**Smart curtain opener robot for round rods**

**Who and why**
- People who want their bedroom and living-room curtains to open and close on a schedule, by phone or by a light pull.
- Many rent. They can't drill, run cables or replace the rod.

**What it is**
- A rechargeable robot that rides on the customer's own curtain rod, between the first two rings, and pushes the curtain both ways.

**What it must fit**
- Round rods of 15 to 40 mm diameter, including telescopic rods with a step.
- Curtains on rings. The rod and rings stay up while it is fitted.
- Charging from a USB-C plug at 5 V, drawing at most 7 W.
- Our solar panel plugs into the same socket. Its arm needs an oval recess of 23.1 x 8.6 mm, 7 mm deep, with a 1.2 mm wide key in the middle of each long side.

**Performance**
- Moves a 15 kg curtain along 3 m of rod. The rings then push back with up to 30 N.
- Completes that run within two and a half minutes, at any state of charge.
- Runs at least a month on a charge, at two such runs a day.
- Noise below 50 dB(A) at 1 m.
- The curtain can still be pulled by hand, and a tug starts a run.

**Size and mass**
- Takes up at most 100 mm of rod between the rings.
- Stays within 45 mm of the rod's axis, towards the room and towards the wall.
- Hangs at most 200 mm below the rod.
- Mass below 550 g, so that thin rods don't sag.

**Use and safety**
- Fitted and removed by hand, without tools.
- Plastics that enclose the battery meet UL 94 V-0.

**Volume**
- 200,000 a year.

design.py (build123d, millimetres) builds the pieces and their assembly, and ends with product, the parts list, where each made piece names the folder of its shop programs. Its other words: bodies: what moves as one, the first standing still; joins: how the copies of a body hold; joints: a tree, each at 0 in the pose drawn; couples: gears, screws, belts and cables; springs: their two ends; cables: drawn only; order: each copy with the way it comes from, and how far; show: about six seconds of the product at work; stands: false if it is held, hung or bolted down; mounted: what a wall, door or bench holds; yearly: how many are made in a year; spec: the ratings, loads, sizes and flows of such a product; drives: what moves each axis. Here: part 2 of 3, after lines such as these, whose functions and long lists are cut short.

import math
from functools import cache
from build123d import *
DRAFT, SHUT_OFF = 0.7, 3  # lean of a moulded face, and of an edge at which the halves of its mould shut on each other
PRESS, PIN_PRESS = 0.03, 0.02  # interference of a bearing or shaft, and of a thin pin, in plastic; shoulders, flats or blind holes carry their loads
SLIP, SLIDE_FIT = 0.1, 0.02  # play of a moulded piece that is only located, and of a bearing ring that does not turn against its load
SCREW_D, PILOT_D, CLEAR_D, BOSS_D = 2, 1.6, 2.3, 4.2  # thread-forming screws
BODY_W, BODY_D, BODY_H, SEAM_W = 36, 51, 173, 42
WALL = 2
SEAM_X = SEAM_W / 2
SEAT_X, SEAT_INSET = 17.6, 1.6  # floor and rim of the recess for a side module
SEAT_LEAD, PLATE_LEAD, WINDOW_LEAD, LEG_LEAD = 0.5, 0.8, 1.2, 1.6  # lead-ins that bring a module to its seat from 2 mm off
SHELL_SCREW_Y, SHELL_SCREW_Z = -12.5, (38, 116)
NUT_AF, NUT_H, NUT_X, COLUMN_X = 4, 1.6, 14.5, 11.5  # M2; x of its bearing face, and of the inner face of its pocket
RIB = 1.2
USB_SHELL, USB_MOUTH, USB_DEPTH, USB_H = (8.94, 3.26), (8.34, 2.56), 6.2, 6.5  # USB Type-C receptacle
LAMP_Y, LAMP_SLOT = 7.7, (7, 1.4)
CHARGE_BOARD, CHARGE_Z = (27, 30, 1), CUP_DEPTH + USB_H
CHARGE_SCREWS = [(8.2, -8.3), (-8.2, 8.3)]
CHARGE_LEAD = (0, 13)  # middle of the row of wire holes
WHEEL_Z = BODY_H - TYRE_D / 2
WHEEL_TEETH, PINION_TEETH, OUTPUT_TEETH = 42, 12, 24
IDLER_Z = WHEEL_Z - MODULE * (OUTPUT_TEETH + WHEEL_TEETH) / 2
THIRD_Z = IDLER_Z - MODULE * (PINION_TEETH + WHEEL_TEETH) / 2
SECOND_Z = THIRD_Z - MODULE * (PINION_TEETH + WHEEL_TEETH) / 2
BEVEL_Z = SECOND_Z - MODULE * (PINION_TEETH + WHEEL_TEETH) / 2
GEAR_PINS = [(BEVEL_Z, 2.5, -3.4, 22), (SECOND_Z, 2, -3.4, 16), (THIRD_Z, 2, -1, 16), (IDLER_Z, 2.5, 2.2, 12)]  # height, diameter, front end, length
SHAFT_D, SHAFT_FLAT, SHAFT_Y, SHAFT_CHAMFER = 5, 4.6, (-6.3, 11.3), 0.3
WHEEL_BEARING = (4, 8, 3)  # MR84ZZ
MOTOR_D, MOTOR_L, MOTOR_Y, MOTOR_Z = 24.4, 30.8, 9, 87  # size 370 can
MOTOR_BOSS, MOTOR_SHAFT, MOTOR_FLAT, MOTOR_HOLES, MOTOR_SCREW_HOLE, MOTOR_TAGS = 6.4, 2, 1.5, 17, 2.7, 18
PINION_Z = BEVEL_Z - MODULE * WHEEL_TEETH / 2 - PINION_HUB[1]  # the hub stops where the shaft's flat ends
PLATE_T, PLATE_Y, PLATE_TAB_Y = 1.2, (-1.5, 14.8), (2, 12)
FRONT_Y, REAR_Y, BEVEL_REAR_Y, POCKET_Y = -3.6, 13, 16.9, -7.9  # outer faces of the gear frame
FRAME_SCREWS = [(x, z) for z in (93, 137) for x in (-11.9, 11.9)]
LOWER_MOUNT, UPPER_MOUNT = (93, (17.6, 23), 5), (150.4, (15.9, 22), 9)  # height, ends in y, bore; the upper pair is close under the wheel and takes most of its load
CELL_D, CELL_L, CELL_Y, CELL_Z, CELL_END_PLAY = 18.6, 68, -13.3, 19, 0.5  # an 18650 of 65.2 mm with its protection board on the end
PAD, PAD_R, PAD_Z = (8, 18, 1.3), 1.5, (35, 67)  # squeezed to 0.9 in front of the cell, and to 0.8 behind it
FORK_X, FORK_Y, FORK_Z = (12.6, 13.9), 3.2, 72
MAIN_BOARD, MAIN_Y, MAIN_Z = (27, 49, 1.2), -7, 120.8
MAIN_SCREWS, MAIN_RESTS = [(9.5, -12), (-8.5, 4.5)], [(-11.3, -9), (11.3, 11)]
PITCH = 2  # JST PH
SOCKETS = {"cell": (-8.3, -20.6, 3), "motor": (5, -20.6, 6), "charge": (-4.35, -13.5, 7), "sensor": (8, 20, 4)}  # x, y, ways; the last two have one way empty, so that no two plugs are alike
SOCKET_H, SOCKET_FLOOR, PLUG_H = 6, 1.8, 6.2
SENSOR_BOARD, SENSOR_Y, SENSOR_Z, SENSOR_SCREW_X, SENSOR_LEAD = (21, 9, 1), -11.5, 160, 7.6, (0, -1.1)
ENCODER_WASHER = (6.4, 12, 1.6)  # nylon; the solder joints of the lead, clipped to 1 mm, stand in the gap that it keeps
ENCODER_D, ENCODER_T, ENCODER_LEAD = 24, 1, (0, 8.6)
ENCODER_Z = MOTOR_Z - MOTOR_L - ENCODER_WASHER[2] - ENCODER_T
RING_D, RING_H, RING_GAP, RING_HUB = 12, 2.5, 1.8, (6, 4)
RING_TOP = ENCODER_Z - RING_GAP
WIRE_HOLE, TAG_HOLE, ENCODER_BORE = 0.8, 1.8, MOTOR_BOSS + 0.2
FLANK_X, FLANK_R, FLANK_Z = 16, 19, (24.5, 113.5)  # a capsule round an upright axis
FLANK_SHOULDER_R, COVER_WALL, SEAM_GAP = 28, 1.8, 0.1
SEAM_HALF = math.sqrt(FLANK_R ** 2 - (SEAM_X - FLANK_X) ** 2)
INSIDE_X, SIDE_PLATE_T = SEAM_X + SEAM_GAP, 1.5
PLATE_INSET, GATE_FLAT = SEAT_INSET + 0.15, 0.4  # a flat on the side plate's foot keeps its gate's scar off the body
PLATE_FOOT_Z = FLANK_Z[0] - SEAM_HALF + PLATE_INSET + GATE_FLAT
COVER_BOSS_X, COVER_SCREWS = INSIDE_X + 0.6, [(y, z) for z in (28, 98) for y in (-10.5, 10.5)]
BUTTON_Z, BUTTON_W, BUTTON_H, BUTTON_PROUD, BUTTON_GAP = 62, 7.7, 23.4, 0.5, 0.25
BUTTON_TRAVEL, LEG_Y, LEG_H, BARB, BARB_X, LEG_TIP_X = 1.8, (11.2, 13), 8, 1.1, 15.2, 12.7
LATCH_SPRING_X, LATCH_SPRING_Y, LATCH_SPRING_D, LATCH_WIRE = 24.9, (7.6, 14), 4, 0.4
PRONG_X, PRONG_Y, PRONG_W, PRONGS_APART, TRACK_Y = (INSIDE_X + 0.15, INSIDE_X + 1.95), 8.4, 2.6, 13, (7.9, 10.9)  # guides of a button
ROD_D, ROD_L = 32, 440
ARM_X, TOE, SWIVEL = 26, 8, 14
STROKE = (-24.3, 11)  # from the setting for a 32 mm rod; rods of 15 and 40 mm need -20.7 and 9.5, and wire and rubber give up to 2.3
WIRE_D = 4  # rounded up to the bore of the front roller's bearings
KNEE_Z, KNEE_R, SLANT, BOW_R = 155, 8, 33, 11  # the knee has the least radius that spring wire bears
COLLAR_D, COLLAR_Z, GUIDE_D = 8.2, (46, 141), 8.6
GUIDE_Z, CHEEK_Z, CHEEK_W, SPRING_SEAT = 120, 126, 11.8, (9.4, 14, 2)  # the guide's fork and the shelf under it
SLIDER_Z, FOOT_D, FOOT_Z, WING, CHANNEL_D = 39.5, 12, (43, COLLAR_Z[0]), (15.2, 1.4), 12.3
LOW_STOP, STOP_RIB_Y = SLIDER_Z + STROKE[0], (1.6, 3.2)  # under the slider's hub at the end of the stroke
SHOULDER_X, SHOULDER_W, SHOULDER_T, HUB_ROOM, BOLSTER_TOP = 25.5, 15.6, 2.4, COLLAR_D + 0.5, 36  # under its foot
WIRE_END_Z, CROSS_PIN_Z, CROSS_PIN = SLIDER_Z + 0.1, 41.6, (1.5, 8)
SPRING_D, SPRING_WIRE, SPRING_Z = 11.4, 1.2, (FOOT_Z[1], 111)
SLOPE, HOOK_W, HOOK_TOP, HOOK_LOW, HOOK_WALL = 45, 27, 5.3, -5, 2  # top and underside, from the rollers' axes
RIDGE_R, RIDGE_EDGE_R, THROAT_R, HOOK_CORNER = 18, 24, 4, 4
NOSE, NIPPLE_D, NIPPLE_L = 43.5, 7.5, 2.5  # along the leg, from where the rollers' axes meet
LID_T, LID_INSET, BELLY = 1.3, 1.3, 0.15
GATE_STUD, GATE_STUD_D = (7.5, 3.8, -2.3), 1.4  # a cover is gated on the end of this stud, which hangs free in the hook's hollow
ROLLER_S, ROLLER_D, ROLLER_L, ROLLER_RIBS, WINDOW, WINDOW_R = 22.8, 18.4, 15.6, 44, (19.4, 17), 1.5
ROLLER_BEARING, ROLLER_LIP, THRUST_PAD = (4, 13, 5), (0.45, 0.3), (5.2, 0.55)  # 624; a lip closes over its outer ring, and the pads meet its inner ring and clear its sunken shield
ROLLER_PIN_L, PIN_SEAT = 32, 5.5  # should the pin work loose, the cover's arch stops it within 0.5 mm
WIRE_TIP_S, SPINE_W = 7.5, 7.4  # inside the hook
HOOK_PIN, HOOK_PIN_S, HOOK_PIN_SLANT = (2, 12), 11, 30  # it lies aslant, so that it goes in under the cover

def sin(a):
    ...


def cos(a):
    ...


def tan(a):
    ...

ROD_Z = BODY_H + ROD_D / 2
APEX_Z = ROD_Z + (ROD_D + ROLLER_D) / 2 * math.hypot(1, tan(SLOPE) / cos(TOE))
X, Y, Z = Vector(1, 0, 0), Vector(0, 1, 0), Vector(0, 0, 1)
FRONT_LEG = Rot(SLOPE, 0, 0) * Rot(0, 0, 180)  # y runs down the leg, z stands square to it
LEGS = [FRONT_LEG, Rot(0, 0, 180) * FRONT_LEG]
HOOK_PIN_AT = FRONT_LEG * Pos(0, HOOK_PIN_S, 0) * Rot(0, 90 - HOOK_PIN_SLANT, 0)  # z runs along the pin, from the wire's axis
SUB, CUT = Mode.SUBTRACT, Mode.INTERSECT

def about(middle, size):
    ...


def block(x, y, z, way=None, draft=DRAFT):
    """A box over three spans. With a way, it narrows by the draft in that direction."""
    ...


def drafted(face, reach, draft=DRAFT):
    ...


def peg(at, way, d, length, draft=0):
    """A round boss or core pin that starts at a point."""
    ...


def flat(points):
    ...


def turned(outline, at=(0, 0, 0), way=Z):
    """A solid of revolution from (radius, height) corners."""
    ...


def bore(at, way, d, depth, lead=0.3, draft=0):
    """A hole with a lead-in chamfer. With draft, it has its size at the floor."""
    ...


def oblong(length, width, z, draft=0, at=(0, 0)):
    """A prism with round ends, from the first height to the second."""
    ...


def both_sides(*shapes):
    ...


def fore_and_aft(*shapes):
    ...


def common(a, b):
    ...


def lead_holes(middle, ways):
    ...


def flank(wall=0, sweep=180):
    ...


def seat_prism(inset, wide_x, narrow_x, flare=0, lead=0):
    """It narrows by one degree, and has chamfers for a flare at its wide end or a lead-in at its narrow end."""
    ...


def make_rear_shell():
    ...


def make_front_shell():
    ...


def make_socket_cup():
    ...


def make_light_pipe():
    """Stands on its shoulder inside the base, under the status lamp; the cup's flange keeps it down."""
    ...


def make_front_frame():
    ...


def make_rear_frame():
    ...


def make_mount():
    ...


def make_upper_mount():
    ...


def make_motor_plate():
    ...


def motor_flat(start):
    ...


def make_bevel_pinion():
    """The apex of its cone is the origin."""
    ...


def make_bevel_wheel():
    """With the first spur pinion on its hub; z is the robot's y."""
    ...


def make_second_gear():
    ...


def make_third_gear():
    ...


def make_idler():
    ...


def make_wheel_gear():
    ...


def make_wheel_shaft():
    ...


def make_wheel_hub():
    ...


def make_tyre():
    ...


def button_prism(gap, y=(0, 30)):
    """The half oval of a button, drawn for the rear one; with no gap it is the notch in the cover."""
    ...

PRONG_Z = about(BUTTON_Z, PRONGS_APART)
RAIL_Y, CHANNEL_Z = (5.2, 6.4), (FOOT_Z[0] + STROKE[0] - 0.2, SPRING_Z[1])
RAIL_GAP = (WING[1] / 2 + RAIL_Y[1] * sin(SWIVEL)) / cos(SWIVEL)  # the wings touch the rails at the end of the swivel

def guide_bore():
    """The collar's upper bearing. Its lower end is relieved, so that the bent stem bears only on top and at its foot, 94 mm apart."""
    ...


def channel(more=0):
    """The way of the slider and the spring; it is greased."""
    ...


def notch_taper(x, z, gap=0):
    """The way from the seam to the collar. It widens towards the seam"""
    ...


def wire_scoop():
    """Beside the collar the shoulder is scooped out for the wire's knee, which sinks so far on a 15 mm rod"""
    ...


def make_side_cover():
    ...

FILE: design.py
def make_side_plate():
    back, top, room = INSIDE_X - SIDE_PLATE_T, INSIDE_X, flank(COVER_WALL + 0.3)
    landing, high_stop = FOOT_Z[0] + STROKE[0], FOOT_Z[1] + STROKE[1]
    with BuildPart() as plate:
        add(seat_prism(PLATE_INSET, top, SEAT_X, lead=PLATE_LEAD))
        add(seat_prism(SEAT_INSET + 1.45, SEAT_X, back), mode=SUB)
        add(block((SEAT_X, top), (-9, 9), (0, PLATE_FOOT_Z), X), mode=SUB)
        # The trough and its rails, and two ribs on which the slider lands when the module is off the rod
        add(common(channel(SIDE_PLATE_T), block((0, top - 0.5), (-9, 9), (0, BODY_H))))
        add(block((top, ARM_X - RAIL_GAP), about(0, 2 * RAIL_Y[1]), (CHANNEL_Z[0] + 0.1, CHANNEL_Z[1])))
        add(channel(), mode=SUB)
        add([common(s, room) for s in fore_and_aft(block((top, ARM_X + 3), STOP_RIB_Y, (LOW_STOP - 6, LOW_STOP + 0.04), X, 0.5))])
        # A shoulder under the slider's foot takes the blow of an arm that is let go; bolsters tie it to the rails, and ribs at the back to the plate's foot
        shoulder = block((back + 0.2, SHOULDER_X), about(0, SHOULDER_W), (landing - SHOULDER_T, landing + 0.04), X, 0.5)
        add(shoulder.cut(peg((ARM_X, 0, LOW_STOP), Z, HUB_ROOM, landing)))
        add(fore_and_aft(block((back + 0.2, ARM_X - RAIL_GAP - 0.4), (RAIL_Y[1] - 0.1, SHOULDER_W / 2), (landing - 1, BOLSTER_TOP), X, 0.5)))
        add(fore_and_aft(block((back + 0.1, ARM_X - CHANNEL_D / 2 - SIDE_PLATE_T), STOP_RIB_Y, (PLATE_FOOT_Z + 0.7, landing), -X, 0.5)))
        # The spring presses on a forked shelf, whose cheeks and saddle guide the collar
        add(block((top, top + SPRING_SEAT[0]), about(0, SPRING_SEAT[1]), (SPRING_Z[1] - 0.04, SPRING_Z[1] + SPRING_SEAT[2]), X, 0.5))
        add(common(block((top, top + SPRING_SEAT[0]), about(0, CHEEK_W), (SPRING_Z[1] + 1, CHEEK_Z), X, 0.5), room))
        add(common(notch_taper((top, ARM_X - 2.4), (CHEEK_Z - 1, BODY_H), 0.15), flank()))
        add([guide_bore(), block((ARM_X, 36), about(0, GUIDE_D + 0.3), (SPRING_Z[1] - 1, CHEEK_Z + 1), -X, 0.5), *fore_and_aft(wire_scoop())], mode=SUB)
        # Tracks of the buttons, seats of their springs, which also end the arm's stroke upward, and the slots for the catches
        add(fore_and_aft(*(block((top, PRONG_X[0]), (RAIL_Y[1] - 0.1, SEAM_HALF - 3), about(z, PRONG_W)) for z in PRONG_Z)))
        add(fore_and_aft(block((top, LATCH_SPRING_X + 2.6), (LATCH_SPRING_Y[0] - 1.35, LATCH_SPRING_Y[0] + 0.03), about(BUTTON_Z, 2 * (BUTTON_Z - high_stop + 0.04)), X, 0.5)))
        for way in (-1, 1):
            add(fore_and_aft(block((top, LATCH_SPRING_X + 1.5), (LATCH_SPRING_Y[0] - 0.5, LATCH_SPRING_Y[0] + 1.5), about(BUTTON_Z + way * (LATCH_SPRING_D / 2 + 0.75), RIB), X, 0.5)))
        add(fore_and_aft(block((back - 0.5, top + 0.5), (LEG_Y[0] - BUTTON_TRAVEL, LEG_Y[1]), about(BUTTON_Z, LEG_H + 0.4))), mode=SUB)
        # Sockets for the cover's bosses
        add([peg((top, y, z), X, BOSS_D + 2, 1.6) for y, z in COVER_SCREWS])
        add([bore((top + 1.6, y, z), -X, BOSS_D + 0.1, top + 1.6 - COVER_BOSS_X, 0.2) for y, z in COVER_SCREWS], mode=SUB)
        add([peg((back - 1, y, z), X, CLEAR_D, 5) for y, z in COVER_SCREWS], mode=SUB)
    return plate.part


def catch_outline():
    """The leg and its barb, with a lead-in of 34 degrees and a square holding face."""
    inner, outer = LEG_Y
    return [(INSIDE_X + 1.5, inner), (LEG_TIP_X, inner), (LEG_TIP_X, outer - 0.4), (BARB_X - 0.3, outer + BARB), (BARB_X, outer + BARB),
            (BARB_X, outer), (INSIDE_X + 0.1, outer), (INSIDE_X + 0.2, 17.8), (INSIDE_X + 1.6, 17.8)]


def make_button():
    face = FLANK_R + BUTTON_PROUD
    with BuildPart() as button:
        add(peg((FLANK_X, 0, BUTTON_Z - 20), Z, 2 * face, 40))
        add(peg((FLANK_X, 0, BUTTON_Z - 20), Z, 2 * (face - 1.9), 40), mode=SUB)
        add(button_prism(BUTTON_GAP), mode=CUT)
        for angle, length in ((20, 18), (24, 17), (28, 15), (32, 11)):  # grip grooves
            add(peg((FLANK_X + (face + 0.8) * sin(angle), (face + 0.8) * cos(angle), BUTTON_Z - length / 2), Z, 1.8, length), mode=SUB)
        catch = Solid.extrude(flat([(x, y, BUTTON_Z - LEG_H) for x, y in catch_outline()]), Z * 2 * LEG_H)
        edge = [(30, LEG_H / 2), (BARB_X + 0.4, LEG_H / 2), (LEG_TIP_X - 0.2, LEG_H / 2 - LEG_LEAD - 0.1)]  # the leg's tip is tapered
        add(common(catch, drafted(flat([(x, LEG_Y[0], BUTTON_Z + way * h) for way in (1, -1) for x, h in edge[::way]]), Y * 9)))
        # The spring's seat and its centring pin are a cross of ribs
        pin, foot = LATCH_SPRING_D / 2 - LATCH_WIRE - 0.15, LATCH_SPRING_D / 2 + 0.1
        stud = turned([(0, -2.8), (pin - 0.15, -2.8), (pin, 0), (foot, 0), (foot + 0.1, 5), (0, 5)], (LATCH_SPRING_X, LATCH_SPRING_Y[1], BUTTON_Z), Y)
        seat = [common(stud, block(about(LATCH_SPRING_X, a), (LEG_Y[0] - 0.5, 20), about(BUTTON_Z, b), -Y, 0.5)) for a, b in ((6, RIB), (RIB, 6))]
        prongs = [block(PRONG_X, (PRONG_Y, 18), about(z, PRONG_W), -Y, 0.5) for z in PRONG_Z]
        add([common(s, peg((FLANK_X, 0, BUTTON_Z - 20), Z, 2 * (face - 1), 40)) for s in (*seat, *prongs)])
    return button.part


def coil(d, wire, length):
    with BuildPart() as spring:
        with BuildSketch():
            Circle(d / 2)
            Circle(d / 2 - wire, mode=SUB)
        extrude(amount=length)
    return spring.part


def make_button_spring():
    return coil(LATCH_SPRING_D, LATCH_WIRE, LATCH_SPRING_Y[1] - LATCH_SPRING_Y[0])


def make_clamp_spring():
    return coil(SPRING_D, SPRING_WIRE, SPRING_Z[1] - SPRING_Z[0])


# ======== Arm and hook

def wire_lengths():
    """The three straights of the wire, between its two bends."""
    reach = (APEX_Z - KNEE_Z) / (tan(SLANT) + tan(SLOPE))
    knee, bow = KNEE_R * tan((90 - SLANT) / 2), BOW_R * tan((180 - SLANT - SLOPE) / 2)
    return KNEE_Z - knee - WIRE_END_Z, reach / cos(SLANT) - knee - bow, reach / cos(SLOPE) - bow - WIRE_TIP_S


def cross_hole():
    """A spring pin passes through slider and wire."""
    return peg((-COLLAR_D, 0, CROSS_PIN_Z), X, CROSS_PIN[0], 2 * COLLAR_D)


def make_wire_arm():
    """One length of spring wire is the stem, the bow and the front roller's shaft; it keeps its temper throughout."""
    upright, slant, last = wire_lengths()
    with BuildPart() as arm:
        with BuildLine(Plane.YZ):
            a = Line((0, WIRE_END_Z), (0, WIRE_END_Z + upright))
            b = JernArc(a @ 1, a % 1, KNEE_R, 90 - SLANT)
            c = Line(b @ 1, b @ 1 + (b % 1) * slant)
            bow = JernArc(c @ 1, c % 1, BOW_R, SLANT + SLOPE - 180)
            Line(bow @ 1, bow @ 1 + (bow % 1) * last)
        with BuildSketch(Plane.XY.offset(WIRE_END_Z)):
            Circle(WIRE_D / 2)
        sweep()
        chamfer(arm.faces().filter_by(GeomType.PLANE).edges(), 0.3)
        add([cross_hole(), Pos(0, 0, APEX_Z) * HOOK_PIN_AT * peg((0, 0, -WIRE_D), Z, HOOK_PIN[0], 2 * WIRE_D)], mode=SUB)
    return arm.part


def make_collar():
    """A sleeve on the whole stem: it runs in the guide, and keeps the spring straight."""
    low, high = COLLAR_Z
    with BuildPart() as collar:
        add(peg((0, 0, low), Z, COLLAR_D, high - low))
        fillet(collar.edges().filter_by(GeomType.CIRCLE), 0.6)
        add(peg((0, 0, low), Z, WIRE_D, high - low), mode=SUB)
    return collar.part


def make_slider():
    with BuildPart() as slider:
        add(peg((0, 0, FOOT_Z[0]), Z, FOOT_D, FOOT_Z[1] - FOOT_Z[0]))
        add(peg((0, 0, FOOT_Z[0]), -Z, COLLAR_D, FOOT_Z[0] - SLIDER_Z, DRAFT))
        chamfer([e for e in slider.edges().filter_by(GeomType.CIRCLE) if e.radius > FOOT_D / 2 - 0.1 or e.center().Z < SLIDER_Z + 0.1], 0.3)
        add(block(about(0, WING[1]), about(0, WING[0]), FOOT_Z))
        add([bore((0, 0, FOOT_Z[1]), -Z, WIRE_D + SLIP / 2, FOOT_Z[1] - SLIDER_Z), cross_hole()], mode=SUB)
    return slider.part


@cache
def hook_roof(under=0):
    """All that lies below the hook's top, which is crowned over the ridge."""
    wires = []
    for x in (-16, 0, 16):
        r = RIDGE_R + (RIDGE_EDGE_R - RIDGE_R) * (2 * x / HOOK_W) ** 2 - under
        middle = (HOOK_TOP - under - r) / cos(SLOPE)
        a, top, b = (Vector(x, r * sin(t), middle + r * cos(t)) for t in (-SLOPE, 0, SLOPE))
        ends = [Vector(x, y, (HOOK_TOP - under) / cos(SLOPE) - 50 * tan(SLOPE)) for y in (-50, 50)]
        wires.append(Wire([Edge.make_line(ends[0], a), Edge.make_three_point_arc(a, top, b), Edge.make_line(b, ends[1]), Edge.make_line(ends[1], ends[0])]))
    return Solid.make_loft(wires)


@cache
def hook_bar(inset=0, floor=0):
    """The hook's sides and underside: one section, bent over the rod and turned round at both noses."""
    lean, high, bend, straight = tan(2.5), HOOK_TOP + 3, THROAT_R - HOOK_LOW, NOSE - HOOK_W / 2
    half, start = HOOK_W / 2 - inset, bend * tan(SLOPE)
    corners = [(half - (HOOK_TOP - n) * lean, n) for n in (HOOK_LOW + floor, high)]
    with BuildSketch(Plane.XZ) as section:
        Polygon(*corners, *[(-x, n) for x, n in corners[::-1]], *[(0, HOOK_LOW - BELLY)] * (not floor), align=None)
        fillet([v for v in section.vertices() if v.Y < 0 and abs(v.X) > 1], HOOK_CORNER - min(inset, floor))
    face = section.sketch.face()
    arch = Solid.revolve(face.translate(Y * start), 2 * SLOPE, Axis((0, start, -bend), X))
    leg = Solid.extrude(face.translate(Y * start), Y * (straight - start))
    nose = Solid.revolve((face & block((0, 20), (-1, 1), (-20, 20))).faces()[0], 180, Axis.Z).translate(Y * straight)
    return (FRONT_LEG * arch).fuse(*(place * s for place in LEGS for s in (leg, nose))).clean()


WINDOW_S, PIN_S = about(ROLLER_S, WINDOW[1]), about(ROLLER_S, WINDOW[1] + 2 * PIN_SEAT)


def roller_window():
    """Along a leg, as are the features that follow."""
    with BuildSketch(Plane((0, ROLLER_S, HOOK_TOP + 0.5))) as outline:
        RectangleRounded(*WINDOW, WINDOW_R)
    return drafted(outline.sketch.face(), -Z * (HOOK_TOP - HOOK_LOW + 2), 0.6)


def weld_ridges():
    """The cover's energy directors, drawn sunk into the hook as they are after welding"""
    def ridge(x, s):
        seat = HOOK_TOP - LID_T
        return Solid.extrude(flat([(x - 0.45, s[0], seat + 0.1), (x + 0.45, s[0], seat + 0.1), (x, s[0], seat - 0.35)]), Y * (s[1] - s[0]))
    return [*both_sides(ridge(WINDOW[0] / 2 + 1.2, (WINDOW_S[0] + 3, WINDOW_S[1] - 1))), ridge(0, (WINDOW_S[1] + 1.5, NOSE - 3))]


def wire_bore():
    return bore((0, NOSE + NIPPLE_L, 0), -Y, WIRE_D + SLIP / 2, NOSE + NIPPLE_L - WIRE_TIP_S + 0.2)


def roller_pin_bore():
    """The pin slides through its first seat and the bearings, and is pressed into the second."""
    d = ROLLER_BEARING[0]
    first, second = (d + SLIP / 2) / 2, (d - PRESS) / 2
    return turned([(0, PIN_S[0] - 0.1), (first + 0.15, PIN_S[0] - 0.1), (first, PIN_S[0] + 0.2), (first, WINDOW_S[1] + 0.2), (second, WINDOW_S[1] + 0.6),
                   (second, PIN_S[1]), (1.4, PIN_S[1]), (1.3, NOSE - HOOK_WALL - 0.5), (0, NOSE - HOOK_WALL - 0.5)], way=Y)


def pin_buttress():
    """Holds the hook pin; one of its flanks stands square to the pin, for the drill."""
    def half(n):
        return (HOOK_PIN[1] / 2 - n * sin(HOOK_PIN_SLANT)) / cos(HOOK_PIN_SLANT)
    start = HOOK_PIN_S - HOOK_PIN[0] / 2 - 1
    corners = [(way * half(n), start + (n - HOOK_TOP) * tan(DRAFT), n) for way in (1, -1) for n in (HOOK_LOW, HOOK_TOP)[::way]]
    return Solid.extrude(flat(corners), Y * (WINDOW_S[0] - start))


def thrust_pad(s, way):
    """On an end wall of the window; it runs out at the underside, so that the slide can leave."""
    with BuildSketch(Plane((0, s - way.Y * 0.2, HOOK_LOW), x_dir=Z, z_dir=way)) as outline:
        SlotCenterToCenter(-2 * HOOK_LOW, THRUST_PAD[0])
    return Solid.extrude(outline.sketch.face(), way * (THRUST_PAD[1] + 0.2))

def apex_slot():
    """The rear roller's pin goes in through this slot in the spine; along the front leg."""
    width = about(0, ROLLER_BEARING[0] + 0.8)
    return block(width, (-6, 2.6), (-PIN_S[0], 9), -Z, 0.6).fuse(block(width, (0, WIRE_TIP_S - 1.7), (HOOK_LOW + 1.7, 9), -Z, 0.6)).clean()


@cache
def hook_moulding():
    """The wire passes through nose and front roller into the apex, so the steel carries the clamp's moment; both shafts lie in closed holes."""
    with BuildPart() as hook:
        add(common(hook_bar(), hook_roof()))
        rim = [e for f in hook.faces().filter_by(GeomType.BSPLINE) for e in f.edges()]
        fillet([e for e in rim if sum(e.is_same(other) for other in rim) == 1], 0.7)
        add(hook_bar(HOOK_WALL + 0.2, HOOK_WALL), mode=SUB)
        # A spine for the shafts, a solid frame round each window, and a buttress for the pin that locks the wire
        inside, high = common(hook_bar(1, 1), hook_roof(LID_T - 0.2)), (HOOK_LOW - 1, HOOK_TOP)
        for place, half in zip(LEGS, ((-60, 0), (0, 60))):
            spine = place * block(about(0, SPINE_W), (-6, NOSE), high, Z)
            frame = place * block(about(0, HOOK_W), about(ROLLER_S, WINDOW[1] + 2 * HOOK_WALL), high, Z)
            add([common(common(spine, block((-9, 9), half, (-60, 9))), inside), common(frame, inside)])
        add(common(FRONT_LEG * pin_buttress(), inside))
        add(FRONT_LEG * turned([(0, NOSE - 2), (NIPPLE_D / 2 + 0.6, NOSE - 2), (NIPPLE_D / 2 + 0.6, NOSE - 0.4), (NIPPLE_D / 2, NOSE + 0.5),
                                (NIPPLE_D / 2 - 0.1, NOSE + NIPPLE_L - 0.6), (NIPPLE_D / 2 - 0.6, NOSE + NIPPLE_L - 0.1), (0, NOSE + NIPPLE_L)], way=Y))
        add(hook_bar(LID_INSET - 0.1, 1).cut(hook_roof(LID_T)), mode=SUB)
        add([place * s for place in LEGS for s in (roller_window(), *weld_ridges())], mode=SUB)
        add([common(place * thrust_pad(s, way), hook_bar()) for place in LEGS for s, way in zip(WINDOW_S, (Y, -Y))])
        add([FRONT_LEG * apex_slot(), FRONT_LEG * wire_bore(), LEGS[1] * roller_pin_bore()], mode=SUB)
    return hook.part


def make_hook():
    with BuildPart() as hook:
        add(hook_moulding())
        add(HOOK_PIN_AT * peg((0, 0, HOOK_PIN[1] / 2 + 1), -Z, HOOK_PIN[0], HOOK_PIN[1] + 1.3), mode=SUB)
    return hook.part


def make_hook_cover():
    """One for each leg, drawn along the leg; it carries nothing."""
    layer = common(hook_bar(LID_INSET, 1), hook_roof()).cut(hook_roof(LID_T))
    with BuildPart() as cover:
        add(common(layer, block((-20, 20), (-60, -0.05), (-60, 20))).solid().transform_shape(Plane(FRONT_LEG).forward_transform))
        add(weld_ridges())
        add(common(peg(GATE_STUD, Z, GATE_STUD_D, HOOK_TOP, -1), FRONT_LEG.inverse() * hook_roof(LID_T / 2)))
        add(roller_window(), mode=SUB)
    return cover.part


def make_roller():
    _, outer, width = ROLLER_BEARING
    r, half, step = ROLLER_D / 2, ROLLER_L / 2, 360 / ROLLER_RIBS
    seat, lip, face = outer / 2 - 0.1, outer / 2 - ROLLER_LIP[0], half - ROLLER_LIP[1]

    def ribs(z):
        top = r - abs(z) * tan(0.55)
        return Wire.make_polygon([Vector(top - depth, 0, z).rotate(Axis.Z, step * (k + t)) for k in range(ROLLER_RIBS) for t, depth in ((-0.1, 0), (0.1, 0), (0.4, 0.17), (0.6, 0.17))])
    with BuildPart() as roller:
        add(Solid.make_loft([ribs(z) for z in (-half, 0, half)], True))
        add(turned([(0, -half), (r - 0.8, -half), (r + 0.2, 0.9 - half), (r + 0.2, half - 0.9), (r - 0.8, half), (0, half)]), mode=CUT)
        add([turned([(0, half), (lip + 0.1, half), (lip, half - 0.1), (lip, face), (seat, face), (seat, face - width), (0, face - width)], way=way) for way in (Z, -Z)], mode=SUB)
        Cylinder(outer / 2 - 1, ROLLER_L, mode=SUB)
    return roller.part


# ======== Boards and pad

def bare_board(size, holes):
    with BuildPart() as board:
        with BuildSketch():
            RectangleRounded(size[0], size[1], 2)
            for d, places in holes:
                with Locations(places):
                    Circle(d / 2, mode=SUB)
        extrude(amount=size[2])
    return board.part


def make_main_board():
    return bare_board(MAIN_BOARD, [(2.2, MAIN_SCREWS), (0.75, [p for x, y, ways in SOCKETS.values() for p in lead_holes((x, y), ways)])])


def make_charging_board():
    """Its parts look down, so its y is the robot's -y."""
    return bare_board(CHARGE_BOARD, [(2.2, [(x, -y) for x, y in CHARGE_SCREWS]), (WIRE_HOLE, [(x, -y) for x, y in lead_holes(CHARGE_LEAD, 6)])])


def make_sensor_board():
    return bare_board(SENSOR_BOARD, [(2.2, [(-SENSOR_SCREW_X, 0), (SENSOR_SCREW_X, 0)]), (WIRE_HOLE, lead_holes(SENSOR_LEAD, 3))])


def make_encoder_board():
    with BuildPart() as board:
        with BuildSketch():
            Circle(ENCODER_D / 2)
            Circle(ENCODER_BORE / 2, mode=SUB)
            with GridLocations(MOTOR_TAGS, 1, 2, 1):
                Circle(TAG_HOLE / 2, mode=SUB)
            with Locations(lead_holes(ENCODER_LEAD, 6)):
                Circle(WIRE_HOLE / 2, mode=SUB)
        extrude(amount=ENCODER_T)
    return board.part


def make_cell_pad():
    with BuildPart() as pad:
        with BuildSketch():
            RectangleRounded(PAD[0], PAD[1], PAD_R)
        extrude(amount=PAD[2])
    return pad.part


# ======== Bought parts

def pan_head(d, length, head, high, point):
    with BuildPart() as screw:
        add(turned([(0, -length), (d / 2 - point[0], -length), (d / 2, point[1] - length), (d / 2, 0), (head / 2, 0), (head / 2, high * 0.55), (head / 3, high), (0, high)]))
        add([block(about(0, a), about(0, b), (high * 0.4, high)) for a, b in ((d, d / 4), (d / 4, d))], mode=SUB)
    return screw.part


def tapping_screw(length):
    return pan_head(SCREW_D, length, 3.8, 1.66, (0.8, 1.6))


def make_nut():
    r, c = NUT_AF / 2, 0.25
    with BuildPart() as nut:
        with BuildSketch():
            RegularPolygon(r, 6, major_radius=False)
            Circle(SCREW_D / 2, mode=SUB)
        extrude(amount=NUT_H)
        add(turned([(0, 0), (r, 0), (r + 0.4, c), (r + 0.4, NUT_H - c), (r, NUT_H), (0, NUT_H)]), mode=CUT)
    return nut.part


def dowel(d, length):
    with BuildPart() as pin:
        Cylinder(d / 2, length, align=(Align.CENTER, Align.CENTER, Align.MIN))
        chamfer(pin.edges().filter_by(GeomType.CIRCLE), d / 10)
    return pin.part


def spring_pin(d, length):
    with BuildPart() as pin:
        add(dowel(d + PRESS, length))
        add([peg((0, 0, 0), Z, 0.6 * d, length), block((0, d), about(0, d / 10), (0, length))], mode=SUB)
    return pin.part


def bearing_rings(size):
    inner, outer, width = size
    split = inner + 0.32 * (outer - inner)
    return coil(split, (split - inner) / 2, width), coil(outer, (outer - split - 0.2) / 2, width)


def make_motor():
    r, boss, board = MOTOR_D / 2, MOTOR_BOSS / 2, ENCODER_Z - MOTOR_Z
    with BuildPart() as motor:
        add(turned([(0, 1.7), (boss, 1.7), (boss, 0), (r - 0.6, 0), (r, -0.6), (r, -MOTOR_L), (boss, -MOTOR_L), (boss, board + 0.3), (0, board + 0.3)]))
        add(both_sides(block(about(MOTOR_TAGS / 2, 0.5), (-0.8, 0.8), (board - 1.4, -MOTOR_L))))
        add([peg((0, 0, 5), -Z, MOTOR_SHAFT + 0.05, 50), *both_sides(peg((MOTOR_HOLES / 2, 0, 0), -Z, 2.5, 4))], mode=SUB)
    return motor.part


def make_motor_rotor():
    r, tail = MOTOR_SHAFT / 2, RING_TOP - RING_HUB[1] - MOTOR_Z - 0.3
    with BuildPart() as rotor:
        add(turned([(0, 8.3), (r - 0.2, 8.3), (r, 8.1), (r, tail + 0.2), (r - 0.2, tail), (0, tail)]))
        add(motor_flat(PINION_Z - MOTOR_Z), mode=SUB)
    return rotor.part


def make_cell():
    with BuildPart() as cell:
        Cylinder(CELL_D / 2, CELL_L, align=(Align.CENTER, Align.CENTER, Align.MIN))
        fillet(cell.edges().filter_by(GeomType.CIRCLE), 0.6)
    return cell.part


def socket_room(ways, top, grip=0):
    """The inside of a JST PH header, with the slot that keys the plug."""
    half = PITCH * (ways - 1) / 2
    return block(about(0, 2 * half + 2.8 + grip), (-1.2 - grip / 2, 2.3 + grip / 2), (SOCKET_FLOOR, top)).fuse(block(about(0, 2 * half - 1), (-1.7, 0), (SOCKET_FLOOR, top)))


def make_socket(ways):
    with BuildPart() as socket:
        add(block(about(0, PITCH * (ways - 1) + 3.9), (-1.7, 2.8), (0, SOCKET_H)))
        add(socket_room(ways, SOCKET_H), mode=SUB)
        add([peg((x, y, 0), -Z, 0.6, 3.2) for x, y in lead_holes((0, 0), ways)])
    return socket.part


def make_plug(ways):
    with BuildPart() as plug:
        add(socket_room(ways, SOCKET_H + 0.1, PRESS))
        add(block(about(0, PITCH * (ways - 1) + 3.8), (-1.7, 2.8), (SOCKET_H + 0.1, SOCKET_FLOOR + PLUG_H)))
    return plug.part


def make_usb_socket():
    with BuildPart() as socket:
        add(oblong(*USB_SHELL, (0, USB_H)))
        add(oblong(*USB_MOUTH, (USB_H - USB_DEPTH, USB_H)), mode=SUB)
        add(block(about(0, 6.69), about(0, 0.7), (0, USB_H - 1)))
    return socket.part


def make_rod():
    """A length of the user's curtain rod; its rings and the curtain are left out"""
    return coil(ROD_D, 0.8, ROD_L)


# ======== Places

def facing(at, way):
    return Plane(at, z_dir=way).location


def on_axle(z, y=0):
    """The piece's z along the robot's y, and its x upward."""
    return Plane((0, y, z), x_dir=Z, z_dir=Y).location


def frontward(y, z):
    return Plane((0, y, z), x_dir=X, z_dir=-Y).location


SIDES = [Location(), Rot(0, 0, 180)]  # right, left
ARMS = [Pos(way * ARM_X, 0, 0) * Rot(0, 0, -way * TOE) for way in (1, -1)]
HOOK_LEGS = [arm * Pos(0, 0, APEX_Z) * leg for arm in ARMS for leg in LEGS]
ROLLERS = [leg * Plane((0, ROLLER_S, 0), x_dir=Z, z_dir=Y).location for leg in HOOK_LEGS]
ROLLER_BEARINGS = [place * Pos(0, 0, z) for place in ROLLERS for z in (ROLLER_LIP[1] - ROLLER_L / 2, ROLLER_L / 2 - ROLLER_LIP[1] - ROLLER_BEARING[2])]
WHEEL_BEARINGS = [on_axle(WHEEL_Z, SHAFT_Y[0] - WHEEL_BEARING[2]), on_axle(WHEEL_Z, SHAFT_Y[1])]
BUTTONS = [side * flip for side in SIDES for flip in (Location(), Pos(0, 0, 2 * BUTTON_Z) * Rot(180, 0, 0))]
MOTOR = Pos(0, MOTOR_Y, MOTOR_Z)
MAIN, SENSOR = frontward(MAIN_Y, MAIN_Z), frontward(SENSOR_Y, SENSOR_Z)
CHARGER = Pos(0, 0, CHARGE_Z + CHARGE_BOARD[2]) * Rot(180, 0, 0)
ENCODER = Pos(0, MOTOR_Y, ENCODER_Z + ENCODER_T) * Rot(180, 0, 0)
PAD_PLACES = [(WALL - BODY_D / 2, z) for z in PAD_Z] + [((CELL_Y + CELL_D / 2 + MOTOR_Y - MOTOR_D / 2 - PAD[2]) / 2, PAD_Z[1])]
HEADERS = {name: MAIN * Pos(x, y, MAIN_BOARD[2]) for name, (x, y, _) in SOCKETS.items()}

if __name__ == "__main__":
    side_cover, side_plate, button, button_spring = make_side_cover(), make_side_plate(), make_button(), make_button_spring()
    wire_arm, collar, slider, clamp_spring = make_wire_arm(), make_collar(), make_slider(), make_clamp_spring()
    hook, hook_cover, roller = make_hook(), make_hook_cover(), make_roller()
    mount, upper_mount, cell_pad = make_mount(), make_upper_mount(), make_cell_pad()
    board_screw, cover_screw, frame_screw = (tapping_screw(length) for length in (6, 8, 16))
    shell_screw, shell_nut = pan_head(SCREW_D, 6, 4, 1.6, (0.24, 0.24)), make_nut()
    motor_screw = pan_head(2.5, 4, 5, 2.1, (0.3, 0.3))
    gear_pins = [dowel(d, length) for _, d, _, length in GEAR_PINS]
    pin_places = [on_axle(z, end) for z, _, end, _ in GEAR_PINS]
    roller_pin, hook_pin, cross_pin = dowel(ROLLER_BEARING[0], ROLLER_PIN_L), spring_pin(*HOOK_PIN), spring_pin(*CROSS_PIN)
    wheel_inner, wheel_outer = bearing_rings(WHEEL_BEARING)
    roller_inner, roller_outer = bearing_rings(ROLLER_BEARING)
    assembly = Compound(children=[
        facing((-ROD_L / 2, 0, ROD_Z), X) * make_rod(),  # Curtain rod-1
        Location() * make_rear_shell(),  # Rear shell-1
        Location() * make_front_shell(),  # Front shell-1
        *[facing((way * SEAT_X, SHELL_SCREW_Y, z), X * way) * shell_screw for way in (1, -1) for z in SHELL_SCREW_Z],  # Shell screw
        *[Plane((way * NUT_X, SHELL_SCREW_Y, z), x_dir=Y, z_dir=-X * way).location * shell_nut for way in (1, -1) for z in SHELL_SCREW_Z],  # Shell nut
        Location() * make_socket_cup(),  # Socket cup-1
        Pos(0, LAMP_Y, 0) * make_light_pipe(),  # Light pipe-1
        Location() * make_rear_frame(),  # Rear frame-1
        Location() * make_front_frame(),  # Front frame-1
        *[facing((x, FRONT_Y, z), -Y) * frame_screw for x, z in FRAME_SCREWS],  # Frame screw
        *[facing((0, way * LOWER_MOUNT[1][0], LOWER_MOUNT[0]), Y * way) * mount for way in (1, -1)],  # Mount
        *[facing((0, way * UPPER_MOUNT[1][0], UPPER_MOUNT[0]), Y * way) * upper_mount for way in (1, -1)],  # Upper mount
        MOTOR * make_motor(),  # Motor-1
        MOTOR * Rot(0, 0, 90) * make_motor_rotor(),  # Motor rotor-1
        MOTOR * make_motor_plate(),  # Motor plate-1
        *[MOTOR * Pos(x, 0, PLATE_T) * motor_screw for x in about(0, MOTOR_HOLES)],  # Motor screw
        Pos(0, MOTOR_Y, ENCODER_Z + ENCODER_T) * coil(ENCODER_WASHER[1], (ENCODER_WASHER[1] - ENCODER_WASHER[0]) / 2, ENCODER_WASHER[2]),  # Encoder washer-1
        Pos(0, MOTOR_Y, RING_TOP - RING_H) * coil(RING_D, (RING_D - RING_HUB[0] - SLIP) / 2, RING_H),  # Encoder ring-1
        Pos(0, MOTOR_Y, RING_TOP - RING_HUB[1]) * coil(RING_HUB[0], (RING_HUB[0] - MOTOR_SHAFT + PRESS) / 2, RING_HUB[1]),  # Encoder hub-1
        Pos(0, MOTOR_Y, BEVEL_Z) * Rot(0, 0, 90) * make_bevel_pinion(),  # Bevel pinion-1
        on_axle(BEVEL_Z) * make_bevel_wheel(),  # Bevel wheel-1
        on_axle(SECOND_Z) * make_second_gear(),  # Second gear-1
        on_axle(THIRD_Z) * make_third_gear(),  # Third gear-1
        on_axle(IDLER_Z) * make_idler(),  # Idler-1
        pin_places[0] * gear_pins[0],  # Bevel pin-1
        *[place * gear_pins[1] for place in pin_places[1:3]],  # Gear pin
        pin_places[3] * gear_pins[3],  # Idler pin-1
        on_axle(WHEEL_Z) * make_wheel_shaft(),  # Wheel shaft-1
        on_axle(WHEEL_Z) * make_wheel_gear(),  # Wheel gear-1
        on_axle(WHEEL_Z) * make_wheel_hub(),  # Wheel hub-1
        on_axle(WHEEL_Z) * make_tyre(),  # Tyre-1
        *[place * wheel_inner for place in WHEEL_BEARINGS],  # Wheel bearing inner
        *[place * wheel_outer for place in WHEEL_BEARINGS],  # Wheel bearing outer
        Pos(0, CELL_Y, CELL_Z) * make_cell(),  # Cell-1
        *[Plane((0, y, z), x_dir=X, z_dir=Y).location * cell_pad for y, z in PAD_PLACES],  # Cell pad
        MAIN * make_main_board(),  # Main board-1
        CHARGER * make_charging_board(),  # Charging board-1
        ENCODER * make_encoder_board(),  # Encoder board-1
        SENSOR * make_sensor_board(),  # Sensor board-1
        *[MAIN * Pos(x, y, MAIN_BOARD[2]) * board_screw for x, y in MAIN_SCREWS],  # Board screw
        *[SENSOR * Pos(x, 0, SENSOR_BOARD[2]) * board_screw for x in (-SENSOR_SCREW_X, SENSOR_SCREW_X)],  # Board screw
        *[Pos(x, y, CHARGE_Z + CHARGE_BOARD[2]) * board_screw for x, y in CHARGE_SCREWS],  # Board screw
        CHARGER * Pos(0, 0, CHARGE_BOARD[2]) * make_usb_socket(),  # USB socket-1
        HEADERS["cell"] * make_socket(3),  # Three-way socket-1
        HEADERS["sensor"] * make_socket(4),  # Four-way socket-1
        HEADERS["motor"] * make_socket(6),  # Six-way socket-1
        HEADERS["charge"] * make_socket(7),  # Seven-way socket-1
        HEADERS["cell"] * make_plug(3),  # Three-way plug-1
        HEADERS["sensor"] * make_plug(4),  # Four-way plug-1
        HEADERS["motor"] * make_plug(6),  # Six-way plug-1
        HEADERS["charge"] * make_plug(7),  # Seven-way plug-1
        *[side * side_plate for side in SIDES],  # Side plate
        *[side * side_cover for side in SIDES],  # Side cover
        *[side * facing((INSIDE_X - SIDE_PLATE_T, y, z), -X) * cover_screw for side in SIDES for y, z in COVER_SCREWS],  # Cover screw
        *[place * button for place in BUTTONS],  # Button
        *[place * facing((LATCH_SPRING_X, LATCH_SPRING_Y[0], BUTTON_Z), Y) * button_spring for place in BUTTONS],  # Button spring
        *[side * Pos(ARM_X, 0, SPRING_Z[0]) * clamp_spring for side in SIDES],  # Clamp spring
        *[arm * wire_arm for arm in ARMS],  # Wire arm
        *[arm * collar for arm in ARMS],  # Collar
        *[arm * slider for arm in ARMS],  # Slider
        *[arm * facing((-CROSS_PIN[1] / 2, 0, CROSS_PIN_Z), X) * cross_pin for arm in ARMS],  # Cross pin
        *[arm * Pos(0, 0, APEX_Z) * hook for arm in ARMS],  # Hook
        *[arm * Pos(0, 0, APEX_Z) * HOOK_PIN_AT * Pos(0, 0, -HOOK_PIN[1] / 2) * hook_pin for arm in ARMS],  # Hook pin
        *[leg * hook_cover for leg in HOOK_LEGS],  # Hook cover
        *[place * roller for place in ROLLERS],  # Roller
        *[place * Pos(0, 0, PIN_S[1] - ROLLER_S - ROLLER_PIN_L) * roller_pin for place in ROLLERS[1::2]],  # Roller pin
        *[place * roller_inner for place in ROLLER_BEARINGS],  # Roller bearing inner
        *[place * roller_outer for place in ROLLER_BEARINGS],  # Roller bearing outer
    ])


# ======== Product

def copies(name, *numbers):
    return [f"{name}-{n}" for n in numbers]


def made(folder, material, finish, **more):
    return {"folder": folder, "material": material, "finish": finish, **more}


def bought(name, finish, grams, material="steel", **more):
    return {"bought": name, "finish": finish, "material": material, "grams": grams, **more}


def point(place, *at):
    return list((place * Pos(*at)).position)


def heading(place, *way):
    return list(Vector(point(place, *way)) - place.position)


def put(names, way=None, travel=30, **more):
    return {"put": [names] if isinstance(names, str) else names, **({"from": list(way), "travel": travel} if way else {}), **more}


def hinge(name, at, axis=Y, on="body"):
    return {"name": name, "type": "hinge", "on": on, "moves": name, "at": list(at), "axis": list(axis)}


def lead(socket, colours, via, pads, arrival):
    """The cores of a lead, from their plug through a bundle to their solder pads."""
    header, cores = HEADERS[socket], []
    for k, ((x, y), colour, pad) in enumerate(zip(lead_holes((0, 0), SOCKETS[socket][2]), colours, pads)):
        start = Vector(point(header, x, y, SOCKET_FLOOR + PLUG_H))
        through = [["body", list(start), list(-Y)], *(["body", list(Vector(p))] for p in via(k, start, Vector(pad))), ["body", pad, list(arrival)]]
        cores.append({"d": 0.9, "finish": f"{colour} plastic", "through": through})
    return cores


def bundle(k, *points):
    return [Vector(p) + (k % 2 - 0.5, k // 2 - 1, 0) for p in points]


def bend(start, toward, r=3.6):
    """A core leaves its plug in a quarter circle, and heads for a place (x, z) beside it."""
    way = (Vector(toward[0], start.Y, toward[1]) - start).normalized()
    return [start + way * r * (1 - cos(a)) - Y * r * sin(a) for a in (45, 90)]


def through_fork(side):
    return [(side * (FORK_X[1] + 1), FORK_Y - 1.6, z) for z in (FORK_Z + 1.5, FORK_Z - 3)]


WHITE, NATURAL = "#f1f1f3 plastic", "#e9e6da plastic"
HANDS = ["right", "left"]
TRAVEL = ROD_L / 2 - 45
SIX, THREE = ["red", "black", "orange", "grey", "yellow", "white"], ["red", "white", "black"]
SOCKET_COPIES, PLUG_COPIES = ([f"{ways}-way {kind}-1" for ways in ("Three", "Four", "Six", "Seven")] for kind in ("socket", "plug"))
MOTOR_NAME = "DC motor, size 370, 3.7 V 6000 rpm, 5.6 mN m per A, 1.3 ohm, with D-cut shaft and rear shaft"
RING_NAME = "encoder magnet, bonded ferrite ring of 12 poles, 12 x 6 x 2.5, glued to a nylon hub for a 2 mm shaft"
GEAR_TRAIN = [("idler", "wheel", -OUTPUT_TEETH / WHEEL_TEETH, "Idler-1", "Wheel gear-1"),
              ("third gear", "idler", -WHEEL_TEETH / PINION_TEETH, "Third gear-1", "Idler-1"),
              ("second gear", "third gear", -WHEEL_TEETH / PINION_TEETH, "Second gear-1", "Third gear-1"),
              ("bevel wheel", "second gear", -WHEEL_TEETH / PINION_TEETH, "Bevel wheel-1", "Second gear-1"),
              ("rotor", "bevel wheel", WHEEL_TEETH / PINION_TEETH, "Bevel pinion-1", "Bevel wheel-1")]
SHELL_OF = {1: "Rear shell-1", 2: "Front shell-1", 3: "Front shell-1", 4: "Rear shell-1"}  # the shell that each button catches in


def side_bodies(n):
    hand, pair, four = HANDS[n - 1], (2 * n - 1, 2 * n), range(4 * n - 3, 4 * n + 1)
    return {f"{hand} module": [f"Side plate-{n}", f"Side cover-{n}", f"Clamp spring-{n}", *copies("Cover screw", *four), *copies("Button spring", *pair)],
            f"{hand} arm": [f"{name}-{n}" for name in ("Wire arm", "Collar", "Slider", "Cross pin", "Hook", "Hook pin", "Roller pin")] + copies("Hook cover", *pair) + copies("Roller bearing inner", *four),
            **{f"button {k}": [f"Button-{k}"] for k in pair},
            **{f"roller {k}": [f"Roller-{k}", *copies("Roller bearing outer", 2 * k - 1, 2 * k)] for k in pair}}


def side_joins(n):
    # The rollers' inner rings are a sliding fit on the wire (h9) and on the pin (h8)
    joins = [[f"Collar-{n}", f"Wire arm-{n}", "overmould"], [f"Roller pin-{n}", f"Hook-{n}", "press"],
             *([f"{pin}-{n}", f"{name}-{n}", "press"] for pin, holder in (("Cross pin", "Slider"), ("Hook pin", "Hook")) for name in ("Wire arm", holder))]
    for k in (2 * n - 1, 2 * n):
        joins += [[f"Hook cover-{k}", f"Hook-{n}", "weld"], *([f"Roller bearing outer-{b}", f"Roller-{k}", "press"] for b in (2 * k - 1, 2 * k))]
    return joins


def side_joints(n):
    hand, side, pair, way = HANDS[n - 1], SIDES[n - 1], (2 * n - 1, 2 * n), 3 - 2 * n
    return [{"name": f"{hand} module", "type": "slide", "on": "body", "moves": f"{hand} module", "at": point(side, SEAM_X, 0, BUTTON_Z), "axis": heading(side, 1, 0, 0),
             "range": [0, ROD_L / 2], "comes_out": True, "after": {f"button {k}": BUTTON_TRAVEL for k in pair}, "holds_by": [f"Button-{pair[0]}", SHELL_OF[pair[0]]]},
            {"name": f"{hand} arm", "type": "turn-slide", "on": f"{hand} module", "moves": f"{hand} arm", "at": point(side, ARM_X, 0, SPRING_Z[1]), "axis": list(Z),
             "range": {"slide": list(STROKE), "turn": [way * TOE - SWIVEL, way * TOE + SWIVEL]},
             "after": {f"{hand} module": ROD_L / 2, **{f"button {k}": BUTTON_TRAVEL for k in pair}}},
            *({"name": f"button {k}", "type": "slide", "on": f"{hand} module", "moves": f"button {k}", "at": point(BUTTONS[k - 1], LATCH_SPRING_X, LATCH_SPRING_Y[1], BUTTON_Z),
               "axis": heading(BUTTONS[k - 1], 0, -1, 0), "range": [0, BUTTON_TRAVEL]} for k in pair),
            *(hinge(f"roller {k}", ROLLERS[k - 1].position, heading(ROLLERS[k - 1], 0, 0, 1), f"{hand} arm") for k in pair)]


def side_springs(n):
    hand, side = HANDS[n - 1], SIDES[n - 1]
    return [{"copy": f"Clamp spring-{n}", "from": [f"{hand} module", point(side, ARM_X, 0, SPRING_Z[1])], "to": [f"{hand} arm", point(side, ARM_X, 0, SPRING_Z[0])]},
            *({"copy": f"Button spring-{k}", "from": [f"{hand} module", point(BUTTONS[k - 1], LATCH_SPRING_X, LATCH_SPRING_Y[0], BUTTON_Z)],
               "to": [f"button {k}", point(BUTTONS[k - 1], LATCH_SPRING_X, LATCH_SPRING_Y[1], BUTTON_Z)]} for k in (2 * n - 1, 2 * n))]


def side_steps(n):
    hand, out, pair = HANDS[n - 1], X * (3 - 2 * n), (2 * n - 1, 2 * n)
    front, rear = (HOOK_LEGS[k - 1] for k in pair)
    steps = []
    for k in pair:
        along = Vector(heading(ROLLERS[k - 1], 0, 0, 1))
        steps += [{"group": f"roller {k}", "steps": [
            put(f"Roller-{k}"), *(put([f"Roller bearing inner-{b}", f"Roller bearing outer-{b}"], way, 10) for b, way in ((2 * k - 1, -along), (2 * k, along)))]},
            {"group": f"button {k}", "steps": [put(f"Button-{k}"), put(f"Button spring-{k}", heading(BUTTONS[k - 1], 0, -1, 0), 8)]}]
    rollers, covers = ([put(name.format(k), heading(HOOK_LEGS[k - 1], 0, 0, 1), 25) for k in pair] for name in ("@roller {}", "Hook cover-{}"))
    # A fork holds the clamp spring short while the slider is pinned and the arm is laid into the side plate
    return steps + [
        {"group": f"{hand} stem", "steps": [put(f"Wire arm-{n}"), put(f"Collar-{n}", -Z, 105), put(f"Clamp spring-{n}", -Z, 75), put(f"Slider-{n}", -Z, 10),
                                            put(f"Cross pin-{n}", heading(ARMS[n - 1], 1, 0, 0), 12)]},
        {"group": f"{hand} arm", "steps": [put(f"Hook-{n}"), *rollers, put(f"Roller pin-{n}", heading(rear, 0, -1, 0), 45), put(f"@{hand} stem", heading(front, 0, 1, 0), 42),
                                           put(f"Hook pin-{n}", heading(ARMS[n - 1] * HOOK_PIN_AT, 0, 0, 1), 24), *covers]},
        {"group": f"{hand} module", "steps": [
            put(f"Side plate-{n}"), *(put(f"@button {k}", path=[heading(BUTTONS[k - 1], 0, -1.4, 0), list(out * 20)]) for k in pair),
            put(f"@{hand} arm", out, 25), put(f"Side cover-{n}", out, 25), put(copies("Cover screw", *range(4 * n - 3, 4 * n + 1)), -out, 12)]}]


def click_on(n, group):
    """The body is clicked onto a module, whose catches give way."""
    return [put(f"@{HANDS[n - 1]} module"), put(group, X * (2 * n - 3), 14, aside={f"Button-{k}": heading(BUTTONS[k - 1], 0, -1.4, 0) for k in (2 * n - 1, 2 * n)})]


def arms(lift, square):
    """Both arms at a height, with their hooks square to the rod or toed in."""
    return {f"{hand} arm.{part}": value for hand, way in zip(HANDS, (1, -1)) for part, value in (("slide", lift), ("turn", way * TOE * square))}


product = {
    "name": "Smart curtain opener robot for round rods",
    "yearly": 200000,
    "pieces": {
        "Rear shell": made("rear_shell", "PC-ABS V0", WHITE),
        "Front shell": made("front_shell", "PC-ABS V0", WHITE),
        "Socket cup": made("socket_cup", "PC-ABS V0", WHITE),
        "Light pipe": made("light_pipe", "PC", "#55585e plastic"),
        "Rear frame": made("rear_frame", "PA6-GF30", "#3a3a3c plastic"),
        "Front frame": made("front_frame", "PA6-GF30", "#3a3a3c plastic"),
        "Mount": made("mount", "silicone", "#8d9095 rubber"),
        "Upper mount": made("upper_mount", "silicone", "#8d9095 rubber"),
        "Motor plate": made("motor_plate", "galvanised steel DX51D", "zinc steel"),

        "Bevel pinion": made("bevel_pinion", "acetal (POM)", WHITE),
        "Bevel wheel": made("bevel_wheel", "PA6", NATURAL),
        "Second gear": made("second_gear", "case-hardening steel 16MnCr5", "steel"),
        "Third gear": made("third_gear", "case-hardening steel 16MnCr5", "steel"),
        "Idler": made("idler", "sintered steel", "steel"),
        "Wheel gear": made("wheel_gear", "sintered steel", "steel"),
        "Wheel shaft": made("wheel_shaft", "stainless steel 303", "stainless steel"),
        "Wheel hub": made("wheel_hub", "PA6-GF30", NATURAL),
        "Tyre": made("tyre", "TPU", "#d5d5da plastic"),
        "Cell pad": made("cell_pad", "foam", "black foam"),
        "Main board": made("main_board", "FR4", "green"),
        "Charging board": made("charging_board", "FR4", "green"),
        "Encoder board": made("encoder_board", "FR4", "green"),
        "Sensor board": made("sensor_board", "FR4", "green"),
        "Side plate": made("side_plate", "PC-ABS V0", WHITE),
        "Side cover": made("side_cover", "PC-ABS V0", WHITE),
        "Button": made("button", "PC", WHITE),
        "Button spring": made("button_spring", "stainless steel 304", "stainless steel"),
        "Clamp spring": made("clamp_spring", "spring steel", "steel"),
        "Wire arm": made("wire_arm", "stainless spring steel 301", "stainless steel"),
        "Collar": made("collar", "acetal (POM)", WHITE),
        "Slider": made("slider", "acetal (POM)", WHITE),
        "Hook": made("hook", "PC-ABS", WHITE),
        "Hook cover": made("hook_cover", "PC-ABS", WHITE),
        "Roller": made("roller", "TPU", WHITE),
        "Shell screw": {"bought": "ISO7045 M2x6"},
        "Shell nut": {"bought": "ISO4032 M2"},
        "Frame screw": {"bought": "TAPPING 2x16"},
        "Board screw": {"bought": "TAPPING 2x6"},
        "Cover screw": {"bought": "TAPPING 2x8"},
        "Motor screw": {"bought": "ISO7045 M2.5x4"},  # bought with a thread-locking patch
        "Bevel pin": bought("hardened dowel pin ISO 8734 2.5 x 22", "steel", 0.85),
        "Gear pin": bought("hardened dowel pin ISO 8734 2 x 16", "steel", 0.39),
        "Idler pin": bought("hardened dowel pin ISO 8734 2.5 x 12", "steel", 0.46),
        "Cross pin": bought("slotted spring pin ISO 8752 1.5 x 8", "blackened steel", 0.07, "spring steel"),
        "Hook pin": bought("slotted spring pin ISO 8752 2 x 12, stainless", "stainless steel", 0.19, "stainless spring steel 301"),
        "Roller pin": bought("parallel pin ISO 2338 4 h8 x 32", "steel", 3.15),
        "Roller bearing inner": {"bought": "BEARING 624"},
        "Roller bearing outer": {"bought": "BEARING 624"},
        "Wheel bearing inner": bought("ball bearing MR84ZZ 4 x 8 x 3", "steel", 0.2),
        "Wheel bearing outer": bought("ball bearing MR84ZZ 4 x 8 x 3", "steel", 0.4),
        "Motor": bought(MOTOR_NAME, "zinc steel", 54, threads=[{"male": False, "d": 2.5, "pitch": 0.45, "from": [x, 0, 0], "to": [x, 0, -4]} for x in about(0, MOTOR_HOLES)]),
        "Motor rotor": bought(MOTOR_NAME, "steel", 1.1),
        "Encoder washer": {"bought": "NYLON M6"},
        "Encoder ring": bought(RING_NAME, "#2c2c2e plastic", 0.8, "ferrite"),
        "Encoder hub": bought(RING_NAME, NATURAL, 0.12, "PA6"),
        "Cell": bought("lithium-ion cell 18650, 3.6 V 3350 mAh, with protection circuit and NTC thermistor", "#2f6db5 plastic", 49),
        "USB socket": bought("USB-C receptacle, upright, 5 V 3 A", "stainless steel", 0.6),
        "Three-way socket": bought("JST PH header B3B-PH-K, 2 A", NATURAL, 0.2, "PA6"),
        "Four-way socket": bought("JST PH header B4B-PH-K, 2 A", NATURAL, 0.25, "PA6"),
        "Six-way socket": bought("JST PH header B6B-PH-K, 2 A", NATURAL, 0.4, "PA6"),
        "Seven-way socket": bought("JST PH header B7B-PH-K, 2 A", NATURAL, 0.45, "PA6"),
        "Three-way plug": bought("JST PH crimp plug PHR-3, 2 A", WHITE, 0.2, "PA6"),
        "Four-way plug": bought("JST PH crimp plug PHR-4, 2 A", WHITE, 0.25, "PA6"),
        "Six-way plug": bought("JST PH crimp plug PHR-6, 2 A", WHITE, 0.4, "PA6"),
        "Seven-way plug": bought("JST PH crimp plug PHR-7, 2 A", WHITE, 0.45, "PA6"),
        "Curtain rod": bought("curtain rod, aluminium tube 32 x 0.8", "#e6e4ea paint", 93, "aluminium 6063-T6"),
    },
    "bodies": {
        "rod": ["Curtain rod-1"],
        "body": [f"{name}-1" for name in ("Rear shell", "Front shell", "Socket cup", "Light pipe", "Rear frame", "Front frame", "Motor", "Motor plate", "Bevel pin", "Idler pin", "Cell", "Encoder washer",
                                          "Main board", "Charging board", "Encoder board", "Sensor board", "USB socket")]
        + [f"{name}-{n}" for name, count in (("Shell screw", 4), ("Shell nut", 4), ("Frame screw", 4), ("Mount", 2), ("Upper mount", 2), ("Cell pad", 3), ("Motor screw", 2), ("Gear pin", 2), ("Wheel bearing outer", 2), ("Board screw", 6))
           for n in range(1, count + 1)] + SOCKET_COPIES + PLUG_COPIES,
        "wheel": ["Wheel shaft-1", "Wheel gear-1", "Wheel hub-1", "Tyre-1", *copies("Wheel bearing inner", 1, 2)],
        "idler": ["Idler-1"],
        "third gear": ["Third gear-1"],
        "second gear": ["Second gear-1"],
        "bevel wheel": ["Bevel wheel-1"],
        "rotor": ["Motor rotor-1", "Bevel pinion-1", "Encoder ring-1", "Encoder hub-1"],
        **side_bodies(1), **side_bodies(2),
    },
    "joins": [
        ["Cell pad-1", "Front shell-1", "glue"], ["Cell pad-2", "Front shell-1", "glue"], ["Cell pad-3", "Motor-1", "glue"], ["Cell pad-3", "Cell-1", "glue"],
        *([pin, "Rear frame-1", "press"] for pin in ("Bevel pin-1", "Gear pin-1", "Gear pin-2", "Idler pin-1")),
        *([f"{name}-{n}", frame, "press"] for name in ("Mount", "Upper mount") for n, frame in ((1, "Rear frame-1"), (2, "Front frame-1"))),
        *([name, "Wheel shaft-1", "press"] for name in ("Wheel hub-1", *copies("Wheel bearing inner", 1, 2))), ["Tyre-1", "Wheel hub-1", "overmould"],
        ["Bevel pinion-1", "Motor rotor-1", "press"], ["Encoder hub-1", "Motor rotor-1", "press"], ["Encoder ring-1", "Encoder hub-1", "glue"],
        ["Encoder board-1", "Motor-1", "solder"], ["USB socket-1", "Charging board-1", "solder"],
        *(join for socket, plug in zip(SOCKET_COPIES, PLUG_COPIES) for join in ([socket, "Main board-1", "solder"], [plug, socket, "press"])),
        *side_joins(1), *side_joins(2),
    ],
    "joints": [
        # Nothing on the robot ends its travel: it counts its way along up to 3 m of rod. The range is that of the length drawn
        {"name": "travel", "type": "slide", "on": "rod", "moves": "body", "at": [0, 0, ROD_Z], "axis": list(X), "range": [-TRAVEL, TRAVEL]},
        *(hinge(name, (0, 0, z)) for name, z in (("wheel", WHEEL_Z), ("idler", IDLER_Z), ("third gear", THIRD_Z), ("second gear", SECOND_Z), ("bevel wheel", BEVEL_Z))),
        hinge("rotor", (0, MOTOR_Y, MOTOR_Z), Z),
        *side_joints(1), *side_joints(2),
    ],
    "couples": [
        {"follows": "travel", "drive": "wheel", "friction": True, "between": ["Curtain rod-1", "Tyre-1"]},
        *({"follows": follows, "drive": drive, "ratio": ratio, "between": pair} for follows, drive, ratio, *pair in GEAR_TRAIN),
        *({"follows": f"roller {k}", "drive": "travel", "friction": True, "between": [f"Roller-{k}", "Curtain rod-1"]} for k in range(1, 5)),
    ],
    "springs": side_springs(1) + side_springs(2),
    # A curtain of 15 kg, at a ring friction of 0.15 to 0.2, takes 22 to 30 N, and the rollers 3 N.
    # Through 85.75 : 1 at 72 % the motor gives 0.42 N m (33 N at the rod) at 1.35 A, and 0.64 N m (51 N) at the 2 A allowed for starting and for a rod's step; 1.5 A for longer ends a run.
    # On 3.7 V the wheel turns 400 deg/s with no curtain, 290 with 8 kg and 200 with 15 kg, when the winding loses 2.4 W and warms by 7 K in a 3 m run.
    # The clamp springs press the tyre on with 65, 79 and 89 N on rods of 15, 25 and 32 mm. The ring pushes on the hook, above the tyre: that tilts the body by up to 9 degrees
    # of the 11 it has room for, and the greased guide's friction takes a fifth of the push off the tyre. On the 15 mm rod the tilt also lands one slider on its stop.
    # The tyre then grips with 37, 54 and 61 N at a friction of 0.8, and with 31, 42 and 48 N at 0.6.
    "drives": [{"joint": "wheel", "by": ["Motor-1", "Motor rotor-1"], "rated": 0.42, "peak": 0.64, "speed": 400, "brake": False}],
